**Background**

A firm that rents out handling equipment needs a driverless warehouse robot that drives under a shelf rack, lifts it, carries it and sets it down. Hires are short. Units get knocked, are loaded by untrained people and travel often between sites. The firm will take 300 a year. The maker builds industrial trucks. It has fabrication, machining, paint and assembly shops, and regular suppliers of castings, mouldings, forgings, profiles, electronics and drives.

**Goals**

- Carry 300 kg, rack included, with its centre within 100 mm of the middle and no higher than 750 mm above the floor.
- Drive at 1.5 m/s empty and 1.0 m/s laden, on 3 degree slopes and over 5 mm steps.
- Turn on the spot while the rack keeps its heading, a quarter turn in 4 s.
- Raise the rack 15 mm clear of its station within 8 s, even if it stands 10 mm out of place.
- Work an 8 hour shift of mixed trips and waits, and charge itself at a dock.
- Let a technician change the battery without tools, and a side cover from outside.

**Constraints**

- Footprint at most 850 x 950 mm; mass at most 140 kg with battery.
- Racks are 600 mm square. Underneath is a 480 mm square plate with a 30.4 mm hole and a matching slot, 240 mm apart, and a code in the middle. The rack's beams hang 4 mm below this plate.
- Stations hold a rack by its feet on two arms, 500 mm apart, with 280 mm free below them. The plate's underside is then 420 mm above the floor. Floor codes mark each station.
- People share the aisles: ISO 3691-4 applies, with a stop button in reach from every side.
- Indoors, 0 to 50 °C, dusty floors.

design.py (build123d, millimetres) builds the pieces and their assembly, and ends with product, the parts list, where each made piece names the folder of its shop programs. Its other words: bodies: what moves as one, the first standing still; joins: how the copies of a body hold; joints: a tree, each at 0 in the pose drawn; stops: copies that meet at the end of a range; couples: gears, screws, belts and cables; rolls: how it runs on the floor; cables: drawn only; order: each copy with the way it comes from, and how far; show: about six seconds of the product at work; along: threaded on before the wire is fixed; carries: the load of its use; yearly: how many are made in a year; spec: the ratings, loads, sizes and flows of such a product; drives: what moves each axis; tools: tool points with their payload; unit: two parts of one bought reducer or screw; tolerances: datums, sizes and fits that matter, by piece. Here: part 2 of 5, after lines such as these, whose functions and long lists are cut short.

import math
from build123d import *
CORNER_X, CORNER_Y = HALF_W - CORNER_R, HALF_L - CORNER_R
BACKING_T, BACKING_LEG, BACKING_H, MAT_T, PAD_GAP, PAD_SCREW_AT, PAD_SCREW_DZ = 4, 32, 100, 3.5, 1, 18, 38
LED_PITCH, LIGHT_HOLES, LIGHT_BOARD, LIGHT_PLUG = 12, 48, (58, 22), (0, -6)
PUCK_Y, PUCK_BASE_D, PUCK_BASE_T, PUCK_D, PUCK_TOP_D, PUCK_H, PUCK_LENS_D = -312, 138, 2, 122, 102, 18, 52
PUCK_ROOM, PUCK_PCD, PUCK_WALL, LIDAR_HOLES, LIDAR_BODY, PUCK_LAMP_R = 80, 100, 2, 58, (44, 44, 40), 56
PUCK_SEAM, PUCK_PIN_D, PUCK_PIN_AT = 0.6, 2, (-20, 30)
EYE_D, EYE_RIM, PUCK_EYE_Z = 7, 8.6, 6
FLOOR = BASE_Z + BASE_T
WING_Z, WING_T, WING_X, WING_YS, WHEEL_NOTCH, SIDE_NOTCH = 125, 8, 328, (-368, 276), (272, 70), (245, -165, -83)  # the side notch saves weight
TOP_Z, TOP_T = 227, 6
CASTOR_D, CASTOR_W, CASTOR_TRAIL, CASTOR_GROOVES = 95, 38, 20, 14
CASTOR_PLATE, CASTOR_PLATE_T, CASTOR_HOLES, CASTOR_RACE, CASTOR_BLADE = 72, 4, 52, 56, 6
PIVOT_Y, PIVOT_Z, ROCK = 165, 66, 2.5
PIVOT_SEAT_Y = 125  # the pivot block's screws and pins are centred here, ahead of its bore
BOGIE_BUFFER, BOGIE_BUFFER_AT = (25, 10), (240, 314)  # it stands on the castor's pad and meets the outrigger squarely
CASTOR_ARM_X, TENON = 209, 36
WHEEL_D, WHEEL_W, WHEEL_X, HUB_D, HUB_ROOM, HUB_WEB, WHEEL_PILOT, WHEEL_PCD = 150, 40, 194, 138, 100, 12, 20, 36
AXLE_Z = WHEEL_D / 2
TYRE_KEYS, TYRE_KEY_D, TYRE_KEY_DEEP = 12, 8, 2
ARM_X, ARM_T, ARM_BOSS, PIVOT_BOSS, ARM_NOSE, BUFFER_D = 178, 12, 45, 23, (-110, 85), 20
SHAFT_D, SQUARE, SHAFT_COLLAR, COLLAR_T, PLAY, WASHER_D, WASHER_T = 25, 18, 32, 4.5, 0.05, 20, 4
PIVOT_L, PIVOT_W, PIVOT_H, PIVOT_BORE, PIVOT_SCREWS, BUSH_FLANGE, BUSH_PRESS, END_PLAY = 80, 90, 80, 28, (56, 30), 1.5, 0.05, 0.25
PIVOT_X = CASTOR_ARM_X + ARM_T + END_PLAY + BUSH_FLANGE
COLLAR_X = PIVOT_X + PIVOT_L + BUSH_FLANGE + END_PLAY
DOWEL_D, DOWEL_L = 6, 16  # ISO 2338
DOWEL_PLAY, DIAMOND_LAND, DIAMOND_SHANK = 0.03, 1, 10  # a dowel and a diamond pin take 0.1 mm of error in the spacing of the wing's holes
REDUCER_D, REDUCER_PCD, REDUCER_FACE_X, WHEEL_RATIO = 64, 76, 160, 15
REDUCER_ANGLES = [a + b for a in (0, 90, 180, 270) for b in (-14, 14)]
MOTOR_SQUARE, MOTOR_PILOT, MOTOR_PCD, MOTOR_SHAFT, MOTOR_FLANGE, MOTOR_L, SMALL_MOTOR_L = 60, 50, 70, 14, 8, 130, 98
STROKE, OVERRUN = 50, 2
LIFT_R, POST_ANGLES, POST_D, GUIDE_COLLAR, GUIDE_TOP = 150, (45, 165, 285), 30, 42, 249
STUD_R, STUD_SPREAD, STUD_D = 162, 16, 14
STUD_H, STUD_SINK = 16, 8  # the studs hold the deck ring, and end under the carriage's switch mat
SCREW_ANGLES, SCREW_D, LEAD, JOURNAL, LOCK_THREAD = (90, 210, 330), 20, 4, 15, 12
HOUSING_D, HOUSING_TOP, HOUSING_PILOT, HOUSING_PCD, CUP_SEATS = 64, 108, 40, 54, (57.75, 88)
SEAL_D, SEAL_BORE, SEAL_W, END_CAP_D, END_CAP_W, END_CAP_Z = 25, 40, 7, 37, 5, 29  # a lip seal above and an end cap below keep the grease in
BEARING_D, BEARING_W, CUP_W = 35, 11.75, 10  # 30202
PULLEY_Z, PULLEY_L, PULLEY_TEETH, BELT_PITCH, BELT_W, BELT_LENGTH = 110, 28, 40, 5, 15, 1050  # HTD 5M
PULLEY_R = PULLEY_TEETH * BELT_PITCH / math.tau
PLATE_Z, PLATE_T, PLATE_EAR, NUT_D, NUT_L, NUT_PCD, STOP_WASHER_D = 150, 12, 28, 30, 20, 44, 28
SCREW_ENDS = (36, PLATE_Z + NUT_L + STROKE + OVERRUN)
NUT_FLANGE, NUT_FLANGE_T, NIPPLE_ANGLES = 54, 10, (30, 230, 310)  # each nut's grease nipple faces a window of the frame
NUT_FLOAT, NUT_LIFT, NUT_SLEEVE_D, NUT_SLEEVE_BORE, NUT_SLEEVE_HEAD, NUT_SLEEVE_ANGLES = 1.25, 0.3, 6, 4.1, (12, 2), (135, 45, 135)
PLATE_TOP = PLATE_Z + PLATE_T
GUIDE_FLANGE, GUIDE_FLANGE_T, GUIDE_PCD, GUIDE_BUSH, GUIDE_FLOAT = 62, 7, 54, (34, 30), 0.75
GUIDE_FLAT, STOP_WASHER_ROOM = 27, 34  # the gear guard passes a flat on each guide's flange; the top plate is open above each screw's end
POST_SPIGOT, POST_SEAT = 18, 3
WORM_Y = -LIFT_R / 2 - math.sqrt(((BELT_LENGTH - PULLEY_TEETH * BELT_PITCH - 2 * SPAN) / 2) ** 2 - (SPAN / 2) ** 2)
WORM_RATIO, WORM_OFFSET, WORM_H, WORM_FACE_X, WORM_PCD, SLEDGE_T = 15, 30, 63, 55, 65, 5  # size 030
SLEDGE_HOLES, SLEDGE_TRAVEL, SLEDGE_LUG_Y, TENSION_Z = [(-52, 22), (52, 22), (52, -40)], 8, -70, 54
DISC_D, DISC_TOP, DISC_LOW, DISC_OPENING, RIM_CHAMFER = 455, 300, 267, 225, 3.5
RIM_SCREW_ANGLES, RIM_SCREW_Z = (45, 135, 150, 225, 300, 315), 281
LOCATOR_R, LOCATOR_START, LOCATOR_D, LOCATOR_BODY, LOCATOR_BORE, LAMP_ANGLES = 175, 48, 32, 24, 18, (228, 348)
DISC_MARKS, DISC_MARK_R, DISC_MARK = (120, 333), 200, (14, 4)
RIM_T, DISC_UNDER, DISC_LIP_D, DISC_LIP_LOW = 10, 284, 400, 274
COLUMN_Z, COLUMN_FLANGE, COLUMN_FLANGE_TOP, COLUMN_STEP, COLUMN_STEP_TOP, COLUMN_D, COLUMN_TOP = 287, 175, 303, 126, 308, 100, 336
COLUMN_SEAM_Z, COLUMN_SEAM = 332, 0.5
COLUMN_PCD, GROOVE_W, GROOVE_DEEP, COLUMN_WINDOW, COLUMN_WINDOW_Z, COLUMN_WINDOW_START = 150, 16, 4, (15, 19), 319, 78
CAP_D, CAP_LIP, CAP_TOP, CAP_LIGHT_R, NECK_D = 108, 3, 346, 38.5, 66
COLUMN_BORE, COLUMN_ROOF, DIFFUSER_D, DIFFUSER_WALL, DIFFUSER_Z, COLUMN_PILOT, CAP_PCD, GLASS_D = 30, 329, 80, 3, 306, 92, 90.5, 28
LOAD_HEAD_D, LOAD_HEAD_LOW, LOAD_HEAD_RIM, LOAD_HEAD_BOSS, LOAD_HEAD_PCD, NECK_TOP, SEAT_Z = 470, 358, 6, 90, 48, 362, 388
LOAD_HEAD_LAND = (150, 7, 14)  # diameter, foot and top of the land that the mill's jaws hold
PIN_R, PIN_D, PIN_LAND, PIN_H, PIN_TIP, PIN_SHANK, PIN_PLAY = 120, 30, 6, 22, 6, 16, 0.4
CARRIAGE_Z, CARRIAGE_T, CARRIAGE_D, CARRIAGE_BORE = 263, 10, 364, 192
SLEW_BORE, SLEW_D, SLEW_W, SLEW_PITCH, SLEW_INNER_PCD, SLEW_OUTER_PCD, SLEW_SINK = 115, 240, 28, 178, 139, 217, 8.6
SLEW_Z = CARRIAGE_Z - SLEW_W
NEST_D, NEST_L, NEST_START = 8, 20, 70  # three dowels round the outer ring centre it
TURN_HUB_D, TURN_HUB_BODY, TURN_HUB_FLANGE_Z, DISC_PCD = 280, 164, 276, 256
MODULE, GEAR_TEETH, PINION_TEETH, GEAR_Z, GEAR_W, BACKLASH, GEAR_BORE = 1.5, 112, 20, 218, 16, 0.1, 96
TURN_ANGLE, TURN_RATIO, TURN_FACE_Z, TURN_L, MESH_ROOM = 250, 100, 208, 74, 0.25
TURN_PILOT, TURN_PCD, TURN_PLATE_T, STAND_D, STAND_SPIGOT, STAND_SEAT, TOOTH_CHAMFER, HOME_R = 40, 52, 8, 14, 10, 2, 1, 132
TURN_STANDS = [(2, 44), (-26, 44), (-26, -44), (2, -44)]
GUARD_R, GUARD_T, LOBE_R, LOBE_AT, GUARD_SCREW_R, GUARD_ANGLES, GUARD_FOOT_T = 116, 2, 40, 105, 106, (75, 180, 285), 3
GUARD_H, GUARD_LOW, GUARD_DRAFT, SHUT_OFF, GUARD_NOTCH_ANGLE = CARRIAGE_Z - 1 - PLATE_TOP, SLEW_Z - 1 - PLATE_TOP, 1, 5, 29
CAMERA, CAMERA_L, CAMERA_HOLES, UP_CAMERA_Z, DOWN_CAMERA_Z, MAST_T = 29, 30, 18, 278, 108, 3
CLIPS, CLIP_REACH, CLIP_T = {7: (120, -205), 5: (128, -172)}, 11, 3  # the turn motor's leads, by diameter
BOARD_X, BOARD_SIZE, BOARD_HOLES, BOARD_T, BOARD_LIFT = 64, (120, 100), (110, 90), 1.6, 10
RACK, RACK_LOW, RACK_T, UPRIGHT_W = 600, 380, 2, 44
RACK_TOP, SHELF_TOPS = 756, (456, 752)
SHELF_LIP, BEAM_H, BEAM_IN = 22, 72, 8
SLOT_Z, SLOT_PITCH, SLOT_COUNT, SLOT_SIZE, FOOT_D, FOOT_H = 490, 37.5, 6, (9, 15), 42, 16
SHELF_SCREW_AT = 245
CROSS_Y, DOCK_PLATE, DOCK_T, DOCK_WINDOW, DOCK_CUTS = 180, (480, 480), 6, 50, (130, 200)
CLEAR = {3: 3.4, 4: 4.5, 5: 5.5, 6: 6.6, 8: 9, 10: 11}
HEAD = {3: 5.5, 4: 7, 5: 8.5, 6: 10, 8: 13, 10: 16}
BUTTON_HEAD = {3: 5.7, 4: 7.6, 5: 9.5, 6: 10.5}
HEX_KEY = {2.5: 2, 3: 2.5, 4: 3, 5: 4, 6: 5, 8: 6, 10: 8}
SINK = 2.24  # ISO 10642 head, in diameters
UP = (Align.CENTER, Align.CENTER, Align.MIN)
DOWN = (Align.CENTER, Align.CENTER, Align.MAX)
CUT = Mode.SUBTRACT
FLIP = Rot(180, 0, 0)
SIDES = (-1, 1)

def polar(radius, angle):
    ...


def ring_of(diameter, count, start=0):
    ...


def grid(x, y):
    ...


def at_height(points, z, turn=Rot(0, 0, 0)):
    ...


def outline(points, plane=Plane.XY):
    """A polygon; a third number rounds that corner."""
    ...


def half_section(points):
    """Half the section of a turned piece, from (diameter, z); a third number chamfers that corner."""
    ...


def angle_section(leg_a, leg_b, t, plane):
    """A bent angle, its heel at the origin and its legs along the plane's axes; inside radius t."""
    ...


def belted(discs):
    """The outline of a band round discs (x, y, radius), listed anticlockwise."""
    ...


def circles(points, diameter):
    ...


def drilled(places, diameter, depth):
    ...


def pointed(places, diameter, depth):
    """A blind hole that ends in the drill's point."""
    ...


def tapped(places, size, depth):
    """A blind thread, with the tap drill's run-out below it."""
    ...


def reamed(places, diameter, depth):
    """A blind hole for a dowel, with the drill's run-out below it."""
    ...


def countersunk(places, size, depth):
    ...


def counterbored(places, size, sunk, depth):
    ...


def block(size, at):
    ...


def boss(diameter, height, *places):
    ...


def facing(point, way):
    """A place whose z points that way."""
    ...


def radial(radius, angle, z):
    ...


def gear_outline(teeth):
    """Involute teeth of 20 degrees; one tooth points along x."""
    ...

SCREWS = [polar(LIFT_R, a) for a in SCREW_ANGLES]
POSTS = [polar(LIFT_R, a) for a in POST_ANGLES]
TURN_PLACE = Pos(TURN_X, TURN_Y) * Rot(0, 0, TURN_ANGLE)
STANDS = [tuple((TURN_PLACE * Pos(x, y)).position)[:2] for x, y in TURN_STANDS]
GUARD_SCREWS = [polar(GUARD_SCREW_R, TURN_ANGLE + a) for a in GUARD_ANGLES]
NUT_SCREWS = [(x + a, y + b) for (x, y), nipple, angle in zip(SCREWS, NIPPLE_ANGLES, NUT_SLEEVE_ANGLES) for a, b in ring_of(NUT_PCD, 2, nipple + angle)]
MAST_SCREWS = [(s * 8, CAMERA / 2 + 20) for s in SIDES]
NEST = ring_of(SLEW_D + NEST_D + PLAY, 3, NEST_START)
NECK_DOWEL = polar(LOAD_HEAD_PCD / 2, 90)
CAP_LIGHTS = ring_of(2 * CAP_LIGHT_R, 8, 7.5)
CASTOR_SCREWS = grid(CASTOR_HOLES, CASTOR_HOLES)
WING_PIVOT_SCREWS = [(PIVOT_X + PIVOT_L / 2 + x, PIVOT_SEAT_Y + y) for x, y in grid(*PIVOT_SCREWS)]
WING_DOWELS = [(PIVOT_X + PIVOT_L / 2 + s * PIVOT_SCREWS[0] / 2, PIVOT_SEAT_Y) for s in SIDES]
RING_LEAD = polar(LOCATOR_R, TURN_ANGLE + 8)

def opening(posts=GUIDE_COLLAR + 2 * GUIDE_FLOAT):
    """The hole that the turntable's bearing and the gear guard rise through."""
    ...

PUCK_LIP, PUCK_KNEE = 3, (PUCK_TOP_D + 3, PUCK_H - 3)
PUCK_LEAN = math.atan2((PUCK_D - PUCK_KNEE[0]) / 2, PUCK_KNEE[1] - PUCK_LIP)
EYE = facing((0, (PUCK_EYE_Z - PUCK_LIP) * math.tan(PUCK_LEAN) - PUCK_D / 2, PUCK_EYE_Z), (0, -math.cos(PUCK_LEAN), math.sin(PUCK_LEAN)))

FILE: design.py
def make_lidar_window():
    """The cone's two faces are parallel, so that the beam leaves level."""
    roof, foot, seam = PUCK_H - 4, PUCK_D - 2 * PUCK_WALL / math.cos(PUCK_LEAN), PUCK_KNEE[0] - 2 * PUCK_SEAM
    with BuildPart() as puck:
        revolve(half_section([(foot, 0), (PUCK_D, 0), (PUCK_D, PUCK_LIP), PUCK_KNEE, (seam, PUCK_KNEE[1]), (seam, PUCK_KNEE[1] + PUCK_SEAM), (PUCK_TOP_D - 3, PUCK_H - 1),
                              (PUCK_LENS_D + 10, PUCK_H - 1), (PUCK_LENS_D + 8, PUCK_H + 0.5),
                              (PUCK_LENS_D, PUCK_H + 0.5), (PUCK_LENS_D, PUCK_H - 2), (PUCK_LENS_D - 8, PUCK_H - 2), (PUCK_LENS_D - 8, roof),
                              (foot - 2 * (roof - PUCK_LIP) * math.tan(PUCK_LEAN), roof), (foot, PUCK_LIP)]), Axis.Z)
        pointed(at_height([PUCK_PIN_AT], PUCK_H - 1), PUCK_PIN_D, 1)
        drilled([EYE], EYE_D, PUCK_WALL + 1.5)
        with Locations(EYE):
            Cone(EYE_D / 2, EYE_RIM / 2, (EYE_RIM - EYE_D) / 2, align=DOWN, mode=CUT)
    return puck.part


def make_puck_eye():
    with BuildPart() as eye:
        Cylinder(EYE_D / 2 - 0.15, PUCK_WALL, align=UP)
    return eye.part


def make_puck_lens():
    with BuildPart() as lens:
        Cylinder(PUCK_LENS_D / 2 - 0.15, 2, align=UP)
    return lens.part


# ======== Bogies and wheels

def make_rocker_arm():
    axle, nose = (-PIVOT_Y, AXLE_Z - PIVOT_Z), (ARM_NOSE[0] - PIVOT_Y, ARM_NOSE[1] - PIVOT_Z)
    with BuildPart() as arm:
        with BuildSketch():
            add(belted([(0, 0, PIVOT_BOSS), (*axle, ARM_BOSS)]))
            add(belted([(*axle, ARM_BOSS - 10), (*nose, 13)]))
            Rectangle(SQUARE, SQUARE, mode=CUT)
            circles([axle], REDUCER_D + 0.03)
            circles([Vector(axle) + polar(REDUCER_PCD / 2, a) for a in REDUCER_ANGLES], 5)
            circles([nose], 6)
        extrude(amount=ARM_T)
    return arm.part


def make_castor_arm():
    """The bogie's rear half. It passes under the wing and over the castor's sweep; its tenon places the pad for welding."""
    at, top = CORNER_Y - PIVOT_Y, WING_Z - PIVOT_Z
    start, end, back = at - CASTOR_PLATE / 2 + 2, at + CASTOR_PLATE / 2, top - 13
    with BuildPart() as arm:
        with BuildSketch():
            add(belted([(0, 0, PIVOT_BOSS), (end - 12, top - 20, 10)]))
            add(outline([(0, 0), (end, top - 28, 6), (end, top), (at + TENON / 2, top), (at + TENON / 2, top + WING_T), (at - TENON / 2, top + WING_T),
                         (at - TENON / 2, top), (start, top), (start, back, 4), (55, back, 20), (0, PIVOT_BOSS - 2)]))
            Rectangle(SQUARE, SQUARE, mode=CUT)
        extrude(amount=ARM_T)
    return arm.part


def make_castor_pad():
    inner, half = CASTOR_ARM_X - CORNER_X, CASTOR_PLATE / 2
    with BuildPart() as pad:
        with BuildSketch():
            add(outline([(inner, -half), (half + 2, -half, 8), (half + 2, half, 8), (inner, half)]))
            with Locations((inner, 0)):
                Rectangle(2 * ARM_T, TENON + 0.4, mode=CUT)
            circles(CASTOR_SCREWS, 8)
            circles([(BOGIE_BUFFER_AT[0] - CORNER_X, BOGIE_BUFFER_AT[1] - CORNER_Y)], 6)
        extrude(amount=WING_T)
    return pad.part


def make_pivot_block():
    """The bogie's two bushes sit in its bore; a dowel and a diamond pin square it to the frame."""
    top, seat = WING_Z - PIVOT_Z, PIVOT_SEAT_Y - PIVOT_Y
    head = lambda points: [facing((y - PIVOT_Y, top, x - PIVOT_X), (0, 1, 0)) for x, y in points]
    with BuildPart() as pivot:
        block((PIVOT_W, PIVOT_H, PIVOT_L), (seat / 2, top - PIVOT_H / 2, 0))
        drilled([Pos(0, 0, PIVOT_L)], PIVOT_BORE, PIVOT_L)
        chamfer(pivot.edges().filter_by(GeomType.CIRCLE), 0.5)
        tapped(head(WING_PIVOT_SCREWS), 8, 20)
        for place, diameter in zip(head(WING_DOWELS), (DOWEL_D, DIAMOND_SHANK)):
            reamed([place], diameter, DOWEL_L - WING_T + 0.5)
    return pivot.part


SHAFT_ENDS = (ARM_X + 0.8, COLLAR_X + COLLAR_T)
SQUARE_L = CASTOR_ARM_X + ARM_T - SHAFT_ENDS[0]


def make_pivot_shaft():
    """Its square ties the bogie's two arms together."""
    start, end = SHAFT_ENDS
    collar, length, main = COLLAR_X - start, end - start, SHAFT_D - PLAY
    with BuildPart() as shaft:
        revolve(half_section([(0, 0), (SQUARE - 1, 0), (main, 2.3), (main, collar), (SHAFT_COLLAR, collar, 0.5), (SHAFT_COLLAR, length, 0.5), (0, length)]), Axis.Z)
        with BuildSketch():
            Circle(SHAFT_D)
            Rectangle(SQUARE - PLAY, SQUARE - PLAY, mode=CUT)
        extrude(amount=SQUARE_L, mode=CUT)
        tapped([FLIP], 6, 14)
    return shaft.part


def make_pivot_spacer():
    length = CASTOR_ARM_X - ARM_X - ARM_T
    with BuildPart() as spacer:
        revolve(half_section([(SHAFT_D + 0.2, 0, 0.8), (SHAFT_COLLAR, 0, 0.5), (SHAFT_COLLAR, length, 0.5), (SHAFT_D + 0.2, length, 0.8)]), Axis.Z)
    return spacer.part


def make_end_washer(diameter=WASHER_D, screw=5):
    with BuildPart() as washer:
        revolve(half_section([(0, 0), (diameter, 0), (diameter, WASHER_T, 0.8), (0, WASHER_T)]), Axis.Z)
        countersunk([Pos(0, 0, WASHER_T)], screw, WASHER_T)
    return washer.part


def make_stop_washer():
    return make_end_washer(STOP_WASHER_D, 6)


TYRE_KEY_PLACES = [radial(HUB_D / 2, 360 * k / TYRE_KEYS, WHEEL_W / 2) for k in range(TYRE_KEYS)]
TYRE_KEY = [(0, 1), (0, -TYRE_KEY_DEEP - 0.3 * TYRE_KEY_D), (TYRE_KEY_D, -TYRE_KEY_DEEP), (TYRE_KEY_D, 1)]  # a drilled dimple


def make_wheel_hub():
    web, pilot = WHEEL_W - HUB_WEB, WHEEL_PILOT + 0.04
    with BuildPart() as hub:
        revolve(half_section([(HUB_ROOM + 20, 0, 1), (HUB_D, 0, 0.5), (HUB_D, WHEEL_W, 0.5), (pilot, WHEEL_W, 0.5), (pilot, web, 0.5), (HUB_ROOM, web),
                              (HUB_ROOM + 20, web - 10)]), Axis.Z)
        counterbored(at_height(ring_of(WHEEL_PCD, 6), WHEEL_W), 6, 6.5, HUB_WEB)
        with Locations(*TYRE_KEY_PLACES):
            add(make_round(TYRE_KEY), mode=CUT)
    return hub.part


def make_tyre():
    """It is bonded to the primed rim, and flows into the rim's holes, which key it."""
    with BuildPart() as tyre:
        revolve(half_section([(HUB_D, 0.5), (WHEEL_D, 0.5, 2), (WHEEL_D, WHEEL_W - 0.5, 2), (HUB_D, WHEEL_W - 0.5)]), Axis.Z)
        with Locations(*TYRE_KEY_PLACES):
            add(make_round(TYRE_KEY))
    return tyre.part


# ======== Lift

def make_screw_housing():
    low, high, top, cap = [z - FLOOR for z in (*CUP_SEATS, HOUSING_TOP, END_CAP_Z + END_CAP_W)]
    seat, seal = BEARING_D - 0.04, top - SEAL_W  # P7, for the bearings' cups in aluminium
    with BuildPart() as housing:
        revolve(half_section([(END_CAP_D, -4, 0.4), (HOUSING_PILOT, -4, 0.4), (HOUSING_PILOT, 0), (HOUSING_D, 0, 0.5), (HOUSING_D, top, 1), (SEAL_BORE, top, 0.8),
                              (SEAL_BORE, seal), (seat, seal, 0.6), (seat, high), (31, high), (31, low), (seat, low), (seat, low - CUP_W - 1), (BEARING_D + 0.6, low - CUP_W - 2),
                              (BEARING_D + 0.6, cap), (END_CAP_D, cap)]), Axis.Z)
        tapped(at_height(ring_of(HOUSING_PCD, 4, 45), 0, FLIP), 5, 12)
    return housing.part

def make_pulley_spacer():
    length = PULLEY_Z - CUP_SEATS[1] - BEARING_W
    with BuildPart() as spacer:
        revolve(half_section([(JOURNAL + 0.1, 0, 0.3), (SEAL_D, 0, 0.8), (SEAL_D, length, 0.3), (JOURNAL + 0.1, length, 0.3)]), Axis.Z)
    return spacer.part


def make_motor_sledge():
    with BuildPart() as sledge:
        extrude(angle_section(35 - SLEDGE_LUG_Y, 36, SLEDGE_T, Plane.YZ.shift_origin((0, SLEDGE_LUG_Y, 0))), 62, both=True)
        drilled(at_height(SLEDGE_HOLES, SLEDGE_T), 5, SLEDGE_T)
        countersunk(at_height(ring_of(WORM_PCD, 4, 45), 0, FLIP), 6, SLEDGE_T)
        drilled([facing((0, SLEDGE_LUG_Y, TENSION_Z - FLOOR), (0, -1, 0))], 5, SLEDGE_T)
    return sledge.part


def make_lift_plate():
    with BuildPart() as plate:
        with BuildSketch():
            add(belted([(*polar(LIFT_R, a), PLATE_EAR) for a in sorted(POST_ANGLES + SCREW_ANGLES)]))
            circles(SCREWS, NUT_D + 2 * NUT_FLOAT)
            circles(NUT_SCREWS, NUT_SLEEVE_D + 2 * NUT_FLOAT)
            circles(STANDS, 6)
            circles(MAST_SCREWS + GUARD_SCREWS, 4)
            with Locations(TURN_PLACE):
                RectangleRounded(MOTOR_SQUARE + 8, MOTOR_SQUARE + 8, 10, mode=CUT)
            circles([polar(78, 8), polar(78, 135)], 64)
        extrude(amount=PLATE_T)
        drilled(at_height(POSTS, PLATE_T), CLEAR[8], PLATE_T)
        drilled(at_height(POSTS, PLATE_T), POST_SPIGOT, POST_SEAT)
        drilled(at_height(STANDS, PLATE_T), STAND_SPIGOT, STAND_SEAT)
    return plate.part


def make_nut_sleeve():
    """It is screwed tight to the lead nut, and its head stands clear of the lift plate."""
    (head, thick), neck = NUT_SLEEVE_HEAD, PLATE_T + NUT_LIFT
    with BuildPart() as sleeve:
        revolve(half_section([(NUT_SLEEVE_BORE, 0), (NUT_SLEEVE_D, 0), (NUT_SLEEVE_D, neck), (head, neck), (head, neck + thick, 0.3),
                              (NUT_SLEEVE_BORE, neck + thick)]), Axis.Z)
    return sleeve.part


def make_lift_post():
    length, spigot, reach = CARRIAGE_Z - PLATE_TOP, POST_SPIGOT - PLAY, POST_SEAT - 0.5
    with BuildPart() as post:
        revolve(half_section([(0, -reach), (spigot, -reach, 0.5), (spigot, 0), (POST_D - PLAY, 0, 1), (POST_D - PLAY, length, 1), (spigot, length),
                              (spigot, length + reach, 0.5), (0, length + reach)]), Axis.Z)
        tapped([Pos(0, 0, length + reach), Pos(0, 0, -reach) * FLIP], 8, 19)
    return post.part


def make_guide_housing():
    """It floats under the top plate until its post has placed it, and is then screwed tight from above."""
    low, top, (seat, bush) = PLATE_TOP + STROKE + 2 * OVERRUN - TOP_Z, GUIDE_TOP - TOP_Z, GUIDE_BUSH
    with BuildPart() as housing:
        revolve(half_section([(POST_D + 1, low), (GUIDE_COLLAR, low, 0.5), (GUIDE_COLLAR, -GUIDE_FLANGE_T), (GUIDE_FLANGE, -GUIDE_FLANGE_T, 0.5),
                              (GUIDE_FLANGE, 0), (GUIDE_COLLAR, 0),
                              (GUIDE_COLLAR, top, 1), (seat, top, 0.5), (seat, top - bush), (POST_D + 1, top - bush)]), Axis.Z)
        with Locations((-GUIDE_FLAT, 0)):
            Box(GUIDE_FLANGE, GUIDE_FLANGE, GUIDE_FLANGE_T, align=(Align.MAX, Align.CENTER, Align.MAX), mode=CUT)
        drilled(at_height(ring_of(GUIDE_PCD, 3), 0), 4, GUIDE_FLANGE_T)
    return housing.part


def make_ring_stud():
    with BuildPart() as stud:
        revolve(half_section([(0, 0), (STUD_D, 0, 0.3), (STUD_D, STUD_H, 0.5), (0, STUD_H)]), Axis.Z)
        counterbored([Pos(0, 0, STUD_H)], 5, STUD_SINK, STUD_H)
    return stud.part


def make_carriage():
    with BuildPart() as carriage:
        with BuildSketch():
            Circle(CARRIAGE_D / 2)
            Circle(CARRIAGE_BORE / 2, mode=CUT)
            circles(ring_of(SLEW_OUTER_PCD, 12) + [polar(HOME_R, TURN_ANGLE)], 8)
            circles(NEST, NEST_D)
            circles([RING_LEAD], 5.5)
        extrude(amount=CARRIAGE_T)
        drilled(at_height(POSTS, 0, FLIP), CLEAR[8], CARRIAGE_T)
        drilled(at_height(POSTS, 0, FLIP), POST_SPIGOT, POST_SEAT)
    return carriage.part


def make_carriage_switch_mat():
    """It covers the carriage's underside outside the gear guard, so that a finger on a stud, a guide or the deck ring stops the lift."""
    with BuildPart() as mat:
        with BuildSketch():
            Circle(CARRIAGE_D / 2)
            opening(POST_D + 2)
            circles(NEST, NEST_D + 2)
            circles([RING_LEAD], 5.5)
        extrude(amount=-MAT_T)
    return mat.part


def camera_bracket(height, camera):
    """An angle whose upright carries a camera's side, at that height, on the centre axis."""
    with BuildPart(mode=Mode.PRIVATE) as bracket:
        extrude(angle_section(28, height, MAST_T, Plane.YZ.shift_origin((0, CAMERA / 2, 0))), CAMERA / 2, both=True)
        drilled(at_height(MAST_SCREWS, MAST_T), CLEAR[4], MAST_T)
        drilled([facing((s * CAMERA_HOLES / 2, CAMERA / 2 + MAST_T, camera), (0, 1, 0)) for s in SIDES], CLEAR[3], MAST_T)
    return bracket.part


def make_camera_mast():
    with BuildPart() as mast:
        add(camera_bracket(UP_CAMERA_Z + CAMERA_L - 4 - PLATE_TOP, UP_CAMERA_Z + CAMERA_L / 2 - PLATE_TOP))
    return mast.part


def make_floor_camera_bracket():
    with BuildPart() as bracket:
        add(camera_bracket(DOWN_CAMERA_Z - 4 - FLOOR, DOWN_CAMERA_Z - CAMERA_L / 2 - FLOOR))
    return bracket.part


# ======== Turntable

def make_turn_drive_plate():
    boss_disc, lugs = (0, 0, 32.5), [(x, y, 8) for x, y in TURN_STANDS]
    with BuildPart() as plate:
        with BuildSketch():
            add(belted([boss_disc, *lugs]))
            Circle((TURN_PILOT + PLAY) / 2, mode=CUT)
        extrude(amount=TURN_PLATE_T)
        countersunk(at_height(ring_of(TURN_PCD, 4, 45), TURN_PLATE_T), 4, TURN_PLATE_T)
        countersunk(at_height(TURN_STANDS, TURN_PLATE_T), 6, TURN_PLATE_T)
        drilled(at_height(TURN_STANDS, 0, FLIP), STAND_SPIGOT, STAND_SEAT)
    return plate.part


def make_turn_drive_stand():
    length, spigot, reach = TURN_FACE_Z - PLATE_TOP, STAND_SPIGOT - PLAY, STAND_SEAT - 0.2
    with BuildPart() as stand:
        revolve(half_section([(CLEAR[6], -reach), (spigot, -reach, 0.3), (spigot, 0), (STAND_D, 0, 0.3), (STAND_D, length, 0.3), (spigot, length),
                              (spigot, length + reach, 0.3), (CLEAR[6], length + reach)]), Axis.Z)
    return stand.part


def guard_drum(inset):
    return extrude(belted([(0, 0, GUARD_R - inset), (LOBE_AT, 0, LOBE_R - inset)]), GUARD_H, taper=-GUARD_DRAFT, mode=Mode.PRIVATE)


def cable_way(place, width, depth):
    """What leaves a notch in the guard's edge; the place's z points into the wall."""
    with BuildPart(mode=Mode.PRIVATE) as way:
        with BuildSketch():
            Rectangle(50, width)
        extrude(amount=depth, taper=SHUT_OFF)
        fillet(way.edges().filter_by(Axis.X).group_by(Axis.Z)[-1], 4)
    return place * way.part


def lower_cable_ways():
    return [cable_way(Rot(0, 0, 56) * Pos(GUARD_R, 0), 27, 14), cable_way(Pos(LOBE_AT + LOBE_R, 0), 67, 16)]


def upper_clearings():
    """The room of the slewing ring, and the way of the LED ring's and the switch mat's leads."""
    height, radius = GUARD_H - GUARD_LOW, SLEW_D / 2 + 3
    ring = Pos(0, 0, GUARD_LOW) * Cone(radius, radius + height * math.tan(math.radians(SHUT_OFF)), height, align=UP, mode=Mode.PRIVATE)
    return [ring, cable_way(Pos(LOBE_AT, 0, GUARD_H) * Rot(0, 0, GUARD_NOTCH_ANGLE) * Pos(LOBE_R, 0) * FLIP, 17, 18)]


def make_gear_guard():
    """A drum round the gears and the turn drive, which fills the deck's opening at every height of the lift."""
    with BuildPart() as guard:
        add(guard_drum(0))
        add(guard_drum(GUARD_T), mode=CUT)
        with BuildSketch():
            for a in GUARD_ANGLES:
                with Locations(Rot(0, 0, a) * Pos(GUARD_SCREW_R + 1, 0)):
                    RectangleRounded(16, 14, 1)
        extrude(amount=GUARD_FOOT_T)
        drilled(at_height([polar(GUARD_SCREW_R, a) for a in GUARD_ANGLES], GUARD_FOOT_T), CLEAR[4], GUARD_FOOT_T)
        add(lower_cable_ways() + upper_clearings(), mode=CUT)
    return guard.part


def chamfer_teeth(teeth, face):
    """The lead-in of a gear that is lowered into its mesh; face lies on the teeth's end, with z pointing away from them."""
    tip = MODULE * (teeth + 2)
    with Locations(face):
        add(make_round([(tip - 2 * TOOTH_CHAMFER, 0), (tip + 2, -TOOTH_CHAMFER - 1), (tip + 2, 0)]), mode=CUT)


def make_ring_gear():
    face = SLEW_Z - GEAR_Z
    with BuildPart() as gear:
        extrude(gear_outline(GEAR_TEETH), GEAR_W)
        chamfer_teeth(GEAR_TEETH, FLIP)
        revolve(half_section([(0, GEAR_W), (160, GEAR_W), (160, face), (SLEW_BORE - PLAY, face), (SLEW_BORE - PLAY, face + 4, 0.8), (0, face + 4)]), Axis.Z)
        Cylinder(GEAR_BORE / 2, face + 4, align=UP, mode=CUT)
        counterbored(at_height(ring_of(SLEW_INNER_PCD, 6, 30), 0, FLIP), 8, 9, face)
    return gear.part


PINION_HUB, KEY_W, KEY_OUT = 4.5, 5, 2.3


def make_pinion():
    with BuildPart() as pinion:
        extrude(gear_outline(PINION_TEETH), GEAR_W)
        chamfer_teeth(PINION_TEETH, Pos(0, 0, GEAR_W))
        boss(24, PINION_HUB, (0, 0, -PINION_HUB))
        drilled([Pos(0, 0, GEAR_W)], MOTOR_SHAFT + 0.02, GEAR_W + PINION_HUB)
        drilled([Pos(0, 0, GEAR_W)], WASHER_D + 0.4, WASHER_T)
        with Locations((0, 0, -PINION_HUB)):
            Box(MOTOR_SHAFT / 2 + KEY_OUT, KEY_W, GEAR_W + PINION_HUB, align=(Align.MIN, Align.CENTER, Align.MIN), mode=CUT)
    return pinion.part


def make_turntable_hub():
    z = lambda height: height - CARRIAGE_Z
    step, spigot, bore = DISC_OPENING - 0.2, SLEW_BORE - PLAY, COLUMN_PILOT - 4
    with BuildPart() as hub:
        revolve(half_section([(bore, -5, 0.5), (spigot, -5, 0.8), (spigot, 0), (TURN_HUB_BODY, 0, 0.5), (TURN_HUB_BODY, z(TURN_HUB_FLANGE_Z)),
                              (TURN_HUB_D, z(TURN_HUB_FLANGE_Z), 0.5),
                              (TURN_HUB_D, z(DISC_UNDER), 0.5), (step, z(DISC_UNDER)), (step, z(COLUMN_Z), 0.8), (COLUMN_PILOT, z(COLUMN_Z), 0.5),
                              (COLUMN_PILOT, z(COLUMN_Z) - 6), (bore, z(COLUMN_Z) - 6)]), Axis.Z)
        counterbored(at_height(ring_of(SLEW_INNER_PCD, 6), z(COLUMN_Z)), 8, 12, z(COLUMN_Z))
        tapped(at_height(ring_of(COLUMN_PCD, 4, 45), z(COLUMN_Z)), 8, 15.5)
        countersunk(at_height(ring_of(DISC_PCD, 8), z(TURN_HUB_FLANGE_Z), FLIP), 6, DISC_UNDER - TURN_HUB_FLANGE_Z)
        pointed(at_height([polar(HOME_R, TURN_ANGLE)], z(TURN_HUB_FLANGE_Z), FLIP), 6.1, 3)  # the home magnet
    return hub.part


def make_disc():
    top, lip, outer = DISC_TOP - DISC_UNDER, DISC_LIP_LOW - DISC_UNDER, DISC_D - 2 * RIM_T - 0.2
    with BuildPart() as disc:
        revolve(half_section([(DISC_OPENING, 0, 0.5), (DISC_LIP_D, 0), (DISC_LIP_D, lip, 0.5), (outer, lip, 0.8), (outer, top, 0.5),
                              (DISC_OPENING, top, 1.5)]), Axis.Z)
        tapped(at_height(ring_of(DISC_PCD, 8), 0, FLIP), 6, 10)
        seats = at_height(ring_of(2 * LOCATOR_R, 6, LOCATOR_START), top)
        drilled(seats, LOCATOR_BODY, top)
        drilled(seats, LOCATOR_D + 0.4, 2)
        drilled([radial(outer / 2, a, RIM_SCREW_Z - DISC_UNDER) for a in RIM_SCREW_ANGLES], 5, (outer - DISC_LIP_D) / 2 + 1)
        with BuildSketch(Plane.XY.offset(top)):
            with Locations(*[Pos(*polar(DISC_MARK_R, a)) * Rot(0, 0, a) for a in DISC_MARKS]):
                SlotOverall(*DISC_MARK)
        extrude(amount=-1, mode=CUT)
    return disc.part


def make_disc_rim():
    top, inner = DISC_TOP - DISC_LOW, DISC_D - 2 * RIM_T
    with BuildPart() as rim:
        revolve(half_section([(inner, 0, 0.5), (DISC_D, 0, 1), (DISC_D, top, RIM_CHAMFER), (inner, top, 0.5)]), Axis.Z)
        countersunk([radial(DISC_D / 2, a, RIM_SCREW_Z - DISC_LOW) for a in RIM_SCREW_ANGLES], 5, RIM_T + 1)
    return rim.part


def make_locating_bush():
    tight = LOCATOR_BODY + 0.05
    with BuildPart() as bush:
        revolve(half_section([(LOCATOR_BORE, -14), (tight, -14, 0.8), (tight, 0), (LOCATOR_D, 0), (LOCATOR_D, 2, 0.5), (LOCATOR_BORE, 2, 1.2)]), Axis.Z)
    return bush.part


def make_disc_light_pipe():
    with BuildPart() as pipe:
        revolve(half_section([(0, 0), (LOCATOR_BORE - 0.1, 0, 0.5), (LOCATOR_BORE - 0.1, 16, 1), (0, 16)]), Axis.Z)
    return pipe.part


def make_column():
    z = lambda height: height - COLUMN_Z
    pilot, neck, room, flange, crown = COLUMN_PILOT - PLAY, NECK_D - PLAY, DIFFUSER_D + 0.4, z(COLUMN_FLANGE_TOP), COLUMN_D - 2 * COLUMN_SEAM
    with BuildPart() as column:
        revolve(half_section([(room, -4, 0.8), (pilot, -4, 0.8), (pilot, 0), (COLUMN_FLANGE, 0, 0.5), (COLUMN_FLANGE, flange, 1), (COLUMN_STEP, flange),
                              (COLUMN_STEP, z(COLUMN_STEP_TOP), 1.5), (COLUMN_D, z(COLUMN_STEP_TOP)), (COLUMN_D, z(COLUMN_SEAM_Z)),
                              (crown, z(COLUMN_SEAM_Z)), (crown, z(COLUMN_TOP), 0.5), (neck, z(COLUMN_TOP)),
                              (neck, z(NECK_TOP), 0.8), (COLUMN_BORE, z(NECK_TOP), 0.5), (COLUMN_BORE, z(COLUMN_ROOF)), (room, z(COLUMN_ROOF))]), Axis.Z)
        tapped(at_height(ring_of(LOAD_HEAD_PCD, 6), z(NECK_TOP)), 8, 16)
        reamed([Pos(*NECK_DOWEL, z(NECK_TOP))], DOWEL_D, DOWEL_L / 2 + 1)
        drilled(at_height(CAP_LIGHTS, z(COLUMN_TOP)), 3.1, COLUMN_TOP - COLUMN_ROOF)
        with BuildSketch(Plane.XY.offset(flange)):
            Circle((COLUMN_PCD + GROOVE_W) / 2)
            Circle((COLUMN_PCD - GROOVE_W) / 2, mode=CUT)
        extrude(amount=-GROOVE_DEEP, mode=CUT)
        drilled(at_height(ring_of(COLUMN_PCD, 4, 45), flange), CLEAR[8], flange)
        tapped(at_height(ring_of(CAP_PCD, 4, 30), z(COLUMN_TOP)), 4, 8.5)
        for k in range(4):
            way = Vector(*polar(1, COLUMN_WINDOW_START + 90 * k))
            with BuildSketch(Plane(way * COLUMN_D / 2 + (0, 0, z(COLUMN_WINDOW_Z)), x_dir=(-way.Y, way.X, 0), z_dir=way)):
                RectangleRounded(*COLUMN_WINDOW, 3.5)  # round corners
            extrude(amount=-14, mode=CUT)
    return column.part


def make_column_cap():
    top, bore = CAP_TOP - COLUMN_TOP, NECK_D + 0.2
    with BuildPart() as cap:
        revolve(half_section([(bore, 0, 0.8), (CAP_D, 0, 0.5), (CAP_D, CAP_LIP), (bore + 2, top), (bore, top)]), Axis.Z)
        counterbored(at_height(ring_of(CAP_PCD, 4, 30), top), 4, top - 2.5, top)
        drilled(at_height(CAP_LIGHTS, top), 6, 3)
        drilled(at_height(CAP_LIGHTS, top), 3.1, top)
    return cap.part


def make_load_head():
    top, floor, (land, low, high) = SEAT_Z - LOAD_HEAD_LOW, NECK_TOP - LOAD_HEAD_LOW, LOAD_HEAD_LAND
    with BuildPart() as head:
        revolve(half_section([(GLASS_D - 4, floor), (NECK_D, floor), (NECK_D, 0, 0.8), (LOAD_HEAD_BOSS, 0, 0.5), (LOAD_HEAD_BOSS, low),
                              (land, low, 0.5), (land, high), (LOAD_HEAD_D, top - LOAD_HEAD_RIM), (LOAD_HEAD_D, top, 1), (GLASS_D + 0.3, top), (GLASS_D + 0.3, top - 3),
                              (GLASS_D - 4, top - 3)]), Axis.Z)
        counterbored(at_height(ring_of(LOAD_HEAD_PCD, 6), top), 8, 9, top)
        drilled([Pos(*NECK_DOWEL, top)], DOWEL_D + 0.1, top)
        drilled(at_height(ring_of(2 * PIN_R, 2), top), PIN_SHANK, top)
    return head.part


def make_docking_pin():
    tight = PIN_SHANK + 0.04
    with BuildPart() as pin:
        revolve(half_section([(0, -11), (tight, -11, 0.8), (tight, 0), (PIN_D, 0), (PIN_D, PIN_LAND), (PIN_TIP, PIN_H), (0, PIN_H)]), Axis.Z)
    return pin.part


def make_diffuser():
    length = COLUMN_ROOF - DIFFUSER_Z
    with BuildPart() as tube:
        Cylinder(DIFFUSER_D / 2, length, align=UP)
        Cylinder(DIFFUSER_D / 2 - DIFFUSER_WALL, length, align=UP, mode=CUT)
    return tube.part


# ======== Boards

def bare_board(size, holes):
    with BuildPart(mode=Mode.PRIVATE) as board:
        with BuildSketch():
            RectangleRounded(*size, 2)
            circles(holes, 3.2)
        extrude(amount=BOARD_T)
    return board.part


def make_controller_board():
    return bare_board(BOARD_SIZE, grid(*BOARD_HOLES))


def make_light_board():
    return bare_board(LIGHT_BOARD, [(s * LIGHT_HOLES / 2, 0) for s in SIDES])


# ======== Rack

def make_shelf_rack():
    """Four slotted square tubes on levelling feet, two shelves on beams, and a docking plate with a hole and a slot for the load head's pins."""
    post, span = (RACK - UPRIGHT_W) / 2, RACK - 2 * UPRIGHT_W
    with BuildPart(mode=Mode.PRIVATE) as upright:
        with BuildSketch(Plane.XY.offset(RACK_LOW)):
            RectangleRounded(UPRIGHT_W, UPRIGHT_W, 2 * RACK_T)
        extrude(amount=RACK_TOP - RACK_LOW)
        with BuildSketch(Plane.XY.offset(RACK_LOW + 4)):
            RectangleRounded(UPRIGHT_W - 2 * RACK_T, UPRIGHT_W - 2 * RACK_T, RACK_T)
        extrude(amount=RACK_TOP, mode=CUT)
        for face in (Plane.XZ, Plane.YZ):
            with BuildSketch(face):
                with Locations(*[(0, SLOT_Z + k * SLOT_PITCH) for k in range(SLOT_COUNT)]):
                    SlotOverall(SLOT_SIZE[1], SLOT_SIZE[0], rotation=90)
            extrude(amount=UPRIGHT_W, both=True, mode=CUT)
        with Locations(*[radial(UPRIGHT_W / 2, a, z) for a in (0, 90) for z in [RACK_LOW + 10] + [top - 13 for top in SHELF_TOPS]]):
            add(make_screw("ISO7380", 4, RACK_T))
        with Locations((0, 0, RACK_LOW)):
            add(make_round([(0, -FOOT_H - 2), (FOOT_D, -FOOT_H - 2, 1.5), (FOOT_D, -9, 2), (30, -9), (30, 0), (0, 0)]))
    with BuildPart() as rack:
        for top in SHELF_TOPS:
            block((RACK - 2, span, SHELF_LIP), (0, 0, top - SHELF_LIP))
            block((span, RACK - 2, SHELF_LIP), (0, 0, top - SHELF_LIP))
            with Locations((0, 0, top - RACK_T)):
                Box(RACK - 2 * (BEAM_IN + RACK_T), span, SHELF_LIP, align=DOWN, mode=CUT)
                Box(span, RACK - 2 * (BEAM_IN + RACK_T), SHELF_LIP, align=DOWN, mode=CUT)
            with Locations((0, 0, top)):
                with PolarLocations(RACK / 2 - BEAM_IN - RACK_T / 2, 4):
                    Box(RACK_T, span, BEAM_H, align=DOWN)
            with Locations(*at_height(grid(2 * SHELF_SCREW_AT, 2 * SHELF_SCREW_AT), top)):
                add(make_screw("ISO7380", 6, RACK_T))
        for s in SIDES:
            block((RACK - 2 * BEAM_IN, 2 * RACK_T, SHELF_TOPS[0] - SEAT_Z - DOCK_T), (0, s * CROSS_Y, SEAT_Z + DOCK_T))
        with BuildSketch(Plane.XY.offset(SEAT_Z)):
            RectangleRounded(*DOCK_PLATE, 10)
            Circle(DOCK_WINDOW / 2, mode=CUT)  # the camera reads the shelf's code through it
            circles(grid(DOCK_CUTS[1], DOCK_CUTS[1]), DOCK_CUTS[0])
            circles([(-PIN_R, 0)], PIN_D + PIN_PLAY)
            with Locations((PIN_R, 0)):
                SlotCenterToCenter(4, PIN_D + PIN_PLAY, mode=CUT)
        extrude(amount=DOCK_T)
        chamfer([e for e in rack.edges() if abs((e @ 0.5).Z - SEAT_Z) < 0.01 and math.hypot(abs((e @ 0.5).X) - PIN_R, (e @ 0.5).Y) < PIN_D], 1.5)
        with Locations(*[Rot(0, 0, 90 * k) * Pos(post, post) for k in range(4)]):
            add(upright.part)
    return rack.part


# ======== Standard parts and bought units

def make_screw(standard, size, length):
    tip, key = 0.12 * size, HEX_KEY[size]
    shank = [(0, -length), (size, -length, min(tip, 0.6))]
    head, top = {"ISO4762": ([(size, 0), (HEAD[size], 0), (HEAD[size], size, 0.1 * size)], size),
                 "ISO10642": ([(size, -0.62 * size), (SINK * size, 0)], 0),
                 "ISO7380": ([(size, 0), (BUTTON_HEAD.get(size, 0), 0), (BUTTON_HEAD.get(size, 0), 0.1 * size), (1.5 * size, 0.38 * size),
                              (0.9 * size, 0.55 * size)], 0.55 * size),
                 "ISO4026": ([(size, 0)], 0)}[standard]
    key = key if standard == "ISO4762" else size / 2 if standard == "ISO4026" else HEX_KEY[max(k for k in HEX_KEY if k < size)]
    with BuildPart() as screw:
        revolve(half_section(shank + head + [(0, top)]), Axis.Z)
        with BuildSketch(Plane.XY.offset(top)):
            RegularPolygon(key / 2, 6, major_radius=False)
        extrude(amount=-0.42 * size, mode=CUT)
    return screw.part


def make_round(points):
    """A bought part that is round, from its half section."""
    with BuildPart() as part:
        revolve(half_section(points), Axis.Z)
    return part.part


def make_sleeve(bore, outside, length, start=0):
    return make_round([(bore, start), (outside, start), (outside, start + length), (bore, start + length)])


def make_hexagon(flats, length, bore, deep=None, stud=0):
    """A nut, or with a stud a standoff."""
    with BuildPart() as part:
        with BuildSketch():
            RegularPolygon(flats / 2, 6, major_radius=False)
        extrude(amount=length)
        drilled([Pos(0, 0, length)], bore, deep or length)
        if stud:
            boss(bore, stud, (0, 0, -stud))
    return part.part


def make_panel_part(head, rise, thread, depth, dish=0):
    """A button, socket or antenna with a threaded barrel; z = 0 is the panel's front."""
    face = [(0.72 * head, rise), (0.68 * head, rise - dish), (0, rise - dish)] if dish else [(0, rise)]
    return make_round([(0, -depth), (thread, -depth), (thread, 0), (head, 0), (head, rise, min(0.3 * rise, 1))] + face)


def make_key(length):
    with BuildPart() as key:
        with BuildSketch(Plane.YZ):
            SlotOverall(length, KEY_W, rotation=90)
        extrude(amount=KEY_W)
    return key.part


def make_square_key(length):
    with BuildPart() as key:
        Box(KEY_W, KEY_W, length, align=(Align.MIN, Align.CENTER, Align.MIN))
    return key.part


def keyseat(shaft, z, length):
    with Locations((shaft / 2 - 3, 0, z)):
        add(make_key(length), mode=CUT)


def make_castor_plate():
    with BuildPart() as plate:
        with BuildSketch():
            RectangleRounded(CASTOR_PLATE, CASTOR_PLATE, 9)
            circles(grid(CASTOR_HOLES, CASTOR_HOLES), 8.6)
        extrude(amount=-CASTOR_PLATE_T)
        revolve(half_section([(0, -4), (CASTOR_RACE, -4), (CASTOR_RACE, -12, 1.5), (16, -12), (16, -18), (22, -18), (22, -21), (0, -21)]), Axis.Z)
    return plate.part


CASTOR_AXLE = (-CASTOR_TRAIL, 0, CASTOR_D / 2 - WING_Z)


def make_castor_fork():
    with BuildPart() as fork:
        revolve(half_section([(16.2, -12.1), (CASTOR_RACE, -12.1, 1.5), (CASTOR_RACE, -25, 3), (0, -25), (0, -21.1), (22.2, -21.1), (22.2, -17.9),
                              (16.2, -17.9)]), Axis.Z)
        with BuildSketch(Plane.XZ):
            add(outline([(24, -24), (-24, -24), (-CASTOR_TRAIL - 24, CASTOR_AXLE[2]), (-CASTOR_TRAIL + 24, CASTOR_AXLE[2])]))
            with Locations((CASTOR_AXLE[0], CASTOR_AXLE[2])):
                Circle(24)
                Circle(7.1, mode=CUT)
        extrude(amount=CASTOR_BLADE / 2, both=True)
    return fork.part


def make_castor_wheel():
    inner, outer = CASTOR_BLADE / 2 + 0.3, CASTOR_W / 2
    face = [(14, inner), (CASTOR_D, inner), (CASTOR_D, outer, 3), (72, outer), (69, outer - 3), (60, outer - 3), (58, outer - 6), (46, outer - 6),
            (44, outer - 2), (34, outer - 2),
            (32, outer - 5), (20, outer - 5), (18, outer - 1), (0, outer - 1)]
    with BuildPart() as wheel:
        revolve(half_section([(p[0], -p[1], *p[2:]) for p in reversed(face)] + face), Axis.Z)
        for s in SIDES:  # the two treads' grooves are staggered
            with Locations((0, 0, s * (inner + outer) / 2)):
                with PolarLocations(CASTOR_D / 2, CASTOR_GROOVES, (s + 2) * 90 / CASTOR_GROOVES):
                    Box(4, 2.5, outer - inner, mode=CUT)
    return wheel.part


def motor_flange(z, thick):
    with BuildSketch(Plane.XY.offset(z)) as flange:
        RectangleRounded(MOTOR_SQUARE, MOTOR_SQUARE, 5)
    return extrude(flange.sketch, thick, mode=Mode.PRIVATE)


def make_servo_motor(length=MOTOR_L):
    """Flange at z = 0; behind it the stator, the brake and the encoder, with a plug for power and one for the encoder."""
    half, cut = MOTOR_SQUARE / 2, 17
    body = [p for a, b in ((1, 1), (-1, 1), (-1, -1), (1, -1)) for p in [(a * half, b * (half - cut)), (a * (half - cut), b * half)][::a * b]]
    with BuildPart() as motor:
        add(motor_flange(-MOTOR_FLANGE, MOTOR_FLANGE))
        extrude(outline(body, Plane.XY.offset(-MOTOR_FLANGE)), length - MOTOR_FLANGE - 22, dir=(0, 0, -1))
        boss(56, 22, (0, 0, -length))
        boss(MOTOR_PILOT, 3, (0, 0, 0))
        block((16, 18, 16), (half + 4, 0, 27 - length))
        block((16, 14, 12), (half + 4, 0, 6 - length))
        drilled(at_height(ring_of(MOTOR_PCD, 4, 45), 0), CLEAR[5], MOTOR_FLANGE)
        drilled([Pos(0, 0, 3)], 17.1, length - 12)
        drilled([Pos(0, 0, -12)], 32, length - 62)
    return motor.part


def make_servo_rotor(length=MOTOR_L):
    return make_round([(0, 16 - length), (17, 16 - length), (17, 50.5 - length), (31, 50.5 - length), (31, -12.5), (17, -12.5), (17, 3), (MOTOR_SHAFT, 3),
                       (MOTOR_SHAFT, 30, 0.5), (0, 30)])


COLLAR_D, COLLAR_ZS, CLAMP_AT = 34, (4, 14), (2.5, 11.5, 9)
CLAMP = facing(CLAMP_AT, (1, 0, 0))


def motor_seat(room):
    """The face of a reducer that takes a servo, at z = 0, with the way in for the clamp's screw."""
    drilled([FLIP], MOTOR_PILOT + 0.05, 3.5)
    drilled([FLIP], COLLAR_D + 2, COLLAR_ZS[1] + 1)
    drilled([FLIP], 27, room)
    drilled([CLAMP * FLIP], 7.5, MOTOR_SQUARE)
    drilled(at_height(ring_of(MOTOR_PCD, 4, 45), 0, FLIP), 5, 10)


OUTPUT_Z = WHEEL_X + WHEEL_W - HUB_WEB - REDUCER_FACE_X


def make_wheel_reducer():
    seat = ARM_X - REDUCER_FACE_X
    with BuildPart() as case:
        add(motor_flange(0, seat - 5))
        revolve(half_section([(0, seat - 5), (86, seat - 5), (86, seat), (REDUCER_D, seat), (REDUCER_D, OUTPUT_Z - 5, 1), (0, OUTPUT_Z - 5)]), Axis.Z)
        motor_seat(OUTPUT_Z)
        drilled([Pos(0, 0, OUTPUT_Z)], 50.2, OUTPUT_Z - 36)
        drilled(at_height([polar(REDUCER_PCD / 2, a) for a in REDUCER_ANGLES], seat), CLEAR[5], 5)
    return case.part


def make_reducer_input(length, stem=12):
    """The input shaft, with the slit collar that clamps the motor's shaft."""
    low, high = COLLAR_ZS
    with BuildPart() as shaft:
        revolve(half_section([(MOTOR_SHAFT, low), (COLLAR_D, low), (COLLAR_D, high), (26, high), (26, 33), (stem, 33), (stem, length), (0, length), (0, 31),
                              (MOTOR_SHAFT, 31)]), Axis.Z)
        Box(1.5, COLLAR_D, 28, align=(Align.CENTER, Align.MIN, Align.MIN), mode=CUT)
        drilled([CLAMP * FLIP], 7.5, COLLAR_D)
        drilled([CLAMP], CLEAR[4], CLAMP_AT[0])
        drilled([CLAMP], 4, COLLAR_D)
    return shaft.part


def make_wheel_reducer_output():
    with BuildPart() as output:
        revolve(half_section([(12.4, 36.2), (50, 36.2), (50, OUTPUT_Z), (WHEEL_PILOT, OUTPUT_Z), (WHEEL_PILOT, OUTPUT_Z + 4, 0.5), (0, OUTPUT_Z + 4), (0, 46.3),
                              (12.4, 46.3)]), Axis.Z)
        drilled(at_height(ring_of(WHEEL_PCD, 6), OUTPUT_Z), 6, 13)
    return output.part


def make_turn_reducer():
    with BuildPart() as case:
        add(motor_flange(0, 14))
        revolve(half_section([(0, 14), (60, 14), (60, TURN_L, 0.5), (TURN_PILOT, TURN_L), (TURN_PILOT, TURN_L + 3), (0, TURN_L + 3)]), Axis.Z)
        motor_seat(40)
        drilled([Pos(0, 0, 62)], 44.4, 26)
        drilled([Pos(0, 0, TURN_L + 3)], 17.1, 20)
        drilled(at_height(ring_of(TURN_PCD, 4, 45), TURN_L), 4, 9)
    return case.part


TURN_SHOULDER, TURN_END = [GEAR_Z + z - TURN_FACE_Z + TURN_L for z in (-PINION_HUB, GEAR_W - WASHER_T - 0.3)]

def make_turn_reducer_output():
    with BuildPart() as output:
        revolve(half_section([(12.4, 36.2), (44, 36.2), (44, 61.8), (17, 61.8), (17, TURN_SHOULDER), (MOTOR_SHAFT, TURN_SHOULDER), (MOTOR_SHAFT, TURN_END, 0.5),
                              (0, TURN_END), (0, 46.3), (12.4, 46.3)]), Axis.Z)
        with Locations((MOTOR_SHAFT / 2 - 3, 0, TURN_SHOULDER)):
            add(make_square_key(TURN_END - TURN_SHOULDER), mode=CUT)
        drilled([Pos(0, 0, TURN_END)], 5, 13)
    return output.part


WORM_SEAT = Plane((-WORM_FACE_X, -WORM_OFFSET, WORM_H / 2), x_dir=(0, 1, 0), z_dir=(1, 0, 0)).location
WORM_Z = FLOOR + SLEDGE_T


def make_worm_reducer():
    with BuildPart() as flange:
        add(motor_flange(0, 14))
        boss(50, WORM_FACE_X + 40, (0, 0, 0))
        motor_seat(WORM_FACE_X + 34)
    with BuildPart() as case:
        with BuildSketch():
            RectangleRounded(80, 76, 14)
        extrude(amount=WORM_H)
        with Locations(WORM_SEAT):
            Cylinder(13.5, WORM_FACE_X + 34, align=UP, mode=CUT)
            add(flange.part)
        drilled([Pos(0, 0, WORM_H)], 20.1, WORM_H - 6)
        drilled([Pos(0, 0, WORM_H / 2 + 10.2)], 40, 20.4)
        drilled(at_height(ring_of(WORM_PCD, 4, 45), 0, FLIP), 6, 10)
    return case.part


KEY_Z = PULLEY_Z + PULLEY_L / 2


def make_worm_output():
    seat, middle = PULLEY_Z - WORM_Z, WORM_H / 2
    with BuildPart() as shaft:
        revolve(half_section([(0, 7), (20, 7), (20, middle - 10), (39, middle - 10), (39, middle + 10), (20, middle + 10), (20, seat), (JOURNAL, seat),
                              (JOURNAL, seat + PULLEY_L, 0.5), (0, seat + PULLEY_L)]), Axis.Z)
        keyseat(JOURNAL, KEY_Z - WORM_Z, 20)
    return shaft.part


def make_lead_screw():
    low, high = SCREW_ENDS
    seat = JOURNAL + 0.015  # m5, for the bearings' cones
    with BuildPart() as screw:
        revolve(half_section([(0, low), (JOURNAL, low, 0.7), (JOURNAL, low + LOCK_THREAD), (seat, low + LOCK_THREAD), (seat, PULLEY_Z + PULLEY_L),
                              (SCREW_D, PULLEY_Z + PULLEY_L),
                              (SCREW_D, high, 2), (0, high)]), Axis.Z)
        keyseat(JOURNAL, KEY_Z, 20)
        drilled([Pos(0, 0, high)], 6, 14)
    return screw.part


NIPPLE = radial(NUT_FLANGE / 2, 0, -NUT_FLANGE_T / 2)


def make_lead_nut():
    with BuildPart() as nut:
        revolve(half_section([(SCREW_D, -NUT_FLANGE_T), (NUT_FLANGE, -NUT_FLANGE_T, 0.5), (NUT_FLANGE, 0), (NUT_D, 0), (NUT_D, NUT_L, 0.8),
                              (SCREW_D, NUT_L)]), Axis.Z)
        drilled(at_height(ring_of(NUT_PCD, 4, 45), 0), 4, NUT_FLANGE_T)
        drilled([NIPPLE], 6, 8)
        drilled([NIPPLE], 2.5, NUT_FLANGE / 2)
    return nut.part


def make_shaft_seal():
    """Its lip points along z, toward the grease."""
    back, case = SEAL_D + 3, SEAL_BORE - 3.5
    return make_round([(back, 0), (SEAL_BORE, 0, 0.5), (SEAL_BORE, SEAL_W, 0.5), (case, SEAL_W), (case, 2), (back + 1.2, 2), (back + 1.2, 6.6), (back, 6.6),
                       (SEAL_D, 5), (back, 2)])


def make_clinch_nut():
    return make_round([(3, -0.9), (4.2, -0.9), (4.2, 0), (6.3, 0), (6.3, 1.5), (3, 1.5)])


def make_dowel(diameter, length):
    return make_round([(0, 0), (diameter, 0, diameter / 10), (diameter, length, diameter / 10), (0, length)])


def make_diamond_pin():
    """Its shank is pressed into the pivot block, and the wing covers it; its head bears only on two lands, along y."""
    half, shank, head, land = DOWEL_L / 2, DIAMOND_SHANK + 0.02, DOWEL_D - 0.01, DIAMOND_LAND / 2
    with BuildPart() as pin:
        revolve(half_section([(0, 0), (shank, 0, 0.6), (shank, half), (head, half), (head, DOWEL_L, 0.6), (0, DOWEL_L)]), Axis.Z)
        with BuildSketch(Plane.XY.offset(half)):
            Circle(DOWEL_D)
            add(outline([(land, 3), (-land, 3), (-2.2, 0), (-land, -3), (land, -3), (2.2, 0)]), mode=CUT)
        extrude(amount=half, mode=CUT)
    return pin.part


def make_buffer(diameter, height):
    return make_round([(0, -10), (6, -10, 0.6), (6, 0), (diameter, 0), (diameter, height, 1), (0, height)])


def make_flanged_bush(bore, seat, length, flange, thick):
    return make_round([(bore, -length), (seat + BUSH_PRESS, -length, 0.4), (seat + BUSH_PRESS, 0), (flange, 0), (flange, thick), (bore, thick, 0.4)])


def make_cable_clip(cable):
    """A P-clip; the cable runs along x."""
    loop = cable / 2 + 1.5
    with BuildPart() as clip:
        with BuildSketch(Plane.YZ):
            Rectangle(CLIP_REACH + 5, CLIP_T, align=(Align.MIN, Align.MIN))
            with Locations((0, loop)):
                Circle(loop)
                Circle(cable / 2, mode=CUT)
        extrude(amount=5, both=True)
        drilled([Pos(0, CLIP_REACH, CLIP_T)], CLEAR[4], CLIP_T)
    return clip.part


def make_bearing_lock_nut():
    with BuildPart() as nut:
        revolve(half_section([(JOURNAL, 0), (21, 0), (25, 2), (25, 5), (JOURNAL, 5)]), Axis.Z)
        with PolarLocations(12.5, 4):
            Box(4, 4, 10, mode=CUT)
    return nut.part


def make_pulley():
    rim, bore = PULLEY_R - 0.57, JOURNAL + 0.03
    with BuildPart() as pulley:
        revolve(half_section([(bore, 0), (40, 0), (40, 8), (70, 8), (70, 9.5), (2 * rim, 9.5), (2 * rim, 26.5), (70, 26.5), (70, PULLEY_L),
                              (bore, PULLEY_L)]), Axis.Z)
        with BuildSketch(Plane.XY.offset(9.5)):
            with PolarLocations(rim - 0.6, PULLEY_TEETH):
                Circle(1.56)
        extrude(amount=17, mode=CUT)
        Box(JOURNAL / 2 + KEY_OUT, KEY_W, PULLEY_L, align=(Align.MIN, Align.CENTER, Align.MIN), mode=CUT)
        drilled([facing((0, 20, 4), (0, 1, 0))], 5, 15)
    return pulley.part


PULLEYS = [SCREWS[0], SCREWS[1], (0, WORM_Y), SCREWS[2]]


def make_belt():
    land = PULLEY_R - 0.57
    teeth = []
    for a, b in zip(map(Vector, PULLEYS), map(Vector, PULLEYS[1:] + PULLEYS[:1])):
        along = (b - a).normalized()
        teeth += [a + Vector(along.Y, -along.X) * (land - 0.3) + along * s for s in range(4 * BELT_PITCH, int((b - a).length) - 3 * BELT_PITCH, BELT_PITCH)]
    with BuildPart() as belt:
        with BuildSketch():
            add(belted([(x, y, PULLEY_R + 1.17) for x, y in PULLEYS]))
            add(belted([(x, y, land) for x, y in PULLEYS]), mode=CUT)
            with Locations(*teeth):
                Circle(1.5)
        extrude(amount=BELT_W)
    return belt.part


def make_slewing_outer_ring():
    mid = SLEW_W / 2
    with BuildPart() as ring:
        revolve(half_section([(SLEW_PITCH + 0.5, 0), (SLEW_D, 0, 1.4), (SLEW_D, SLEW_W, 1.4), (SLEW_PITCH + 0.5, SLEW_W), (SLEW_PITCH + 0.5, mid + 8),
                              (SLEW_PITCH + 16.5, mid), (SLEW_PITCH + 0.5, mid - 8)]), Axis.Z)
        counterbored(at_height(ring_of(SLEW_OUTER_PCD, 12), 0, FLIP), 8, SLEW_SINK, SLEW_W)
    return ring.part


def make_slewing_inner_ring():
    mid = SLEW_W / 2
    with BuildPart() as ring:
        revolve(half_section([(SLEW_BORE, 0, 1.4), (SLEW_PITCH - 0.5, 0), (SLEW_PITCH - 0.5, mid - 8), (SLEW_PITCH, mid - 8), (SLEW_PITCH + 16, mid),
                              (SLEW_PITCH, mid + 8),
                              (SLEW_PITCH - 0.5, mid + 8), (SLEW_PITCH - 0.5, SLEW_W), (SLEW_BORE, SLEW_W, 1.4)]), Axis.Z)
        drilled(at_height(ring_of(SLEW_INNER_PCD, 12), SLEW_W), 8, SLEW_W)
    return ring.part


def make_camera():
    with BuildPart() as camera:
        Box(CAMERA, CAMERA, CAMERA_L, align=UP)
        revolve(half_section([(0, CAMERA_L), (26, CAMERA_L), (26, CAMERA_L + 18, 1), (18, CAMERA_L + 18), (16, CAMERA_L + 16), (0, CAMERA_L + 16)]), Axis.Z)
        drilled([facing((s * CAMERA_HOLES / 2, CAMERA / 2, CAMERA_L / 2), (0, 1, 0)) for s in SIDES], 3, 7)
    return camera.part
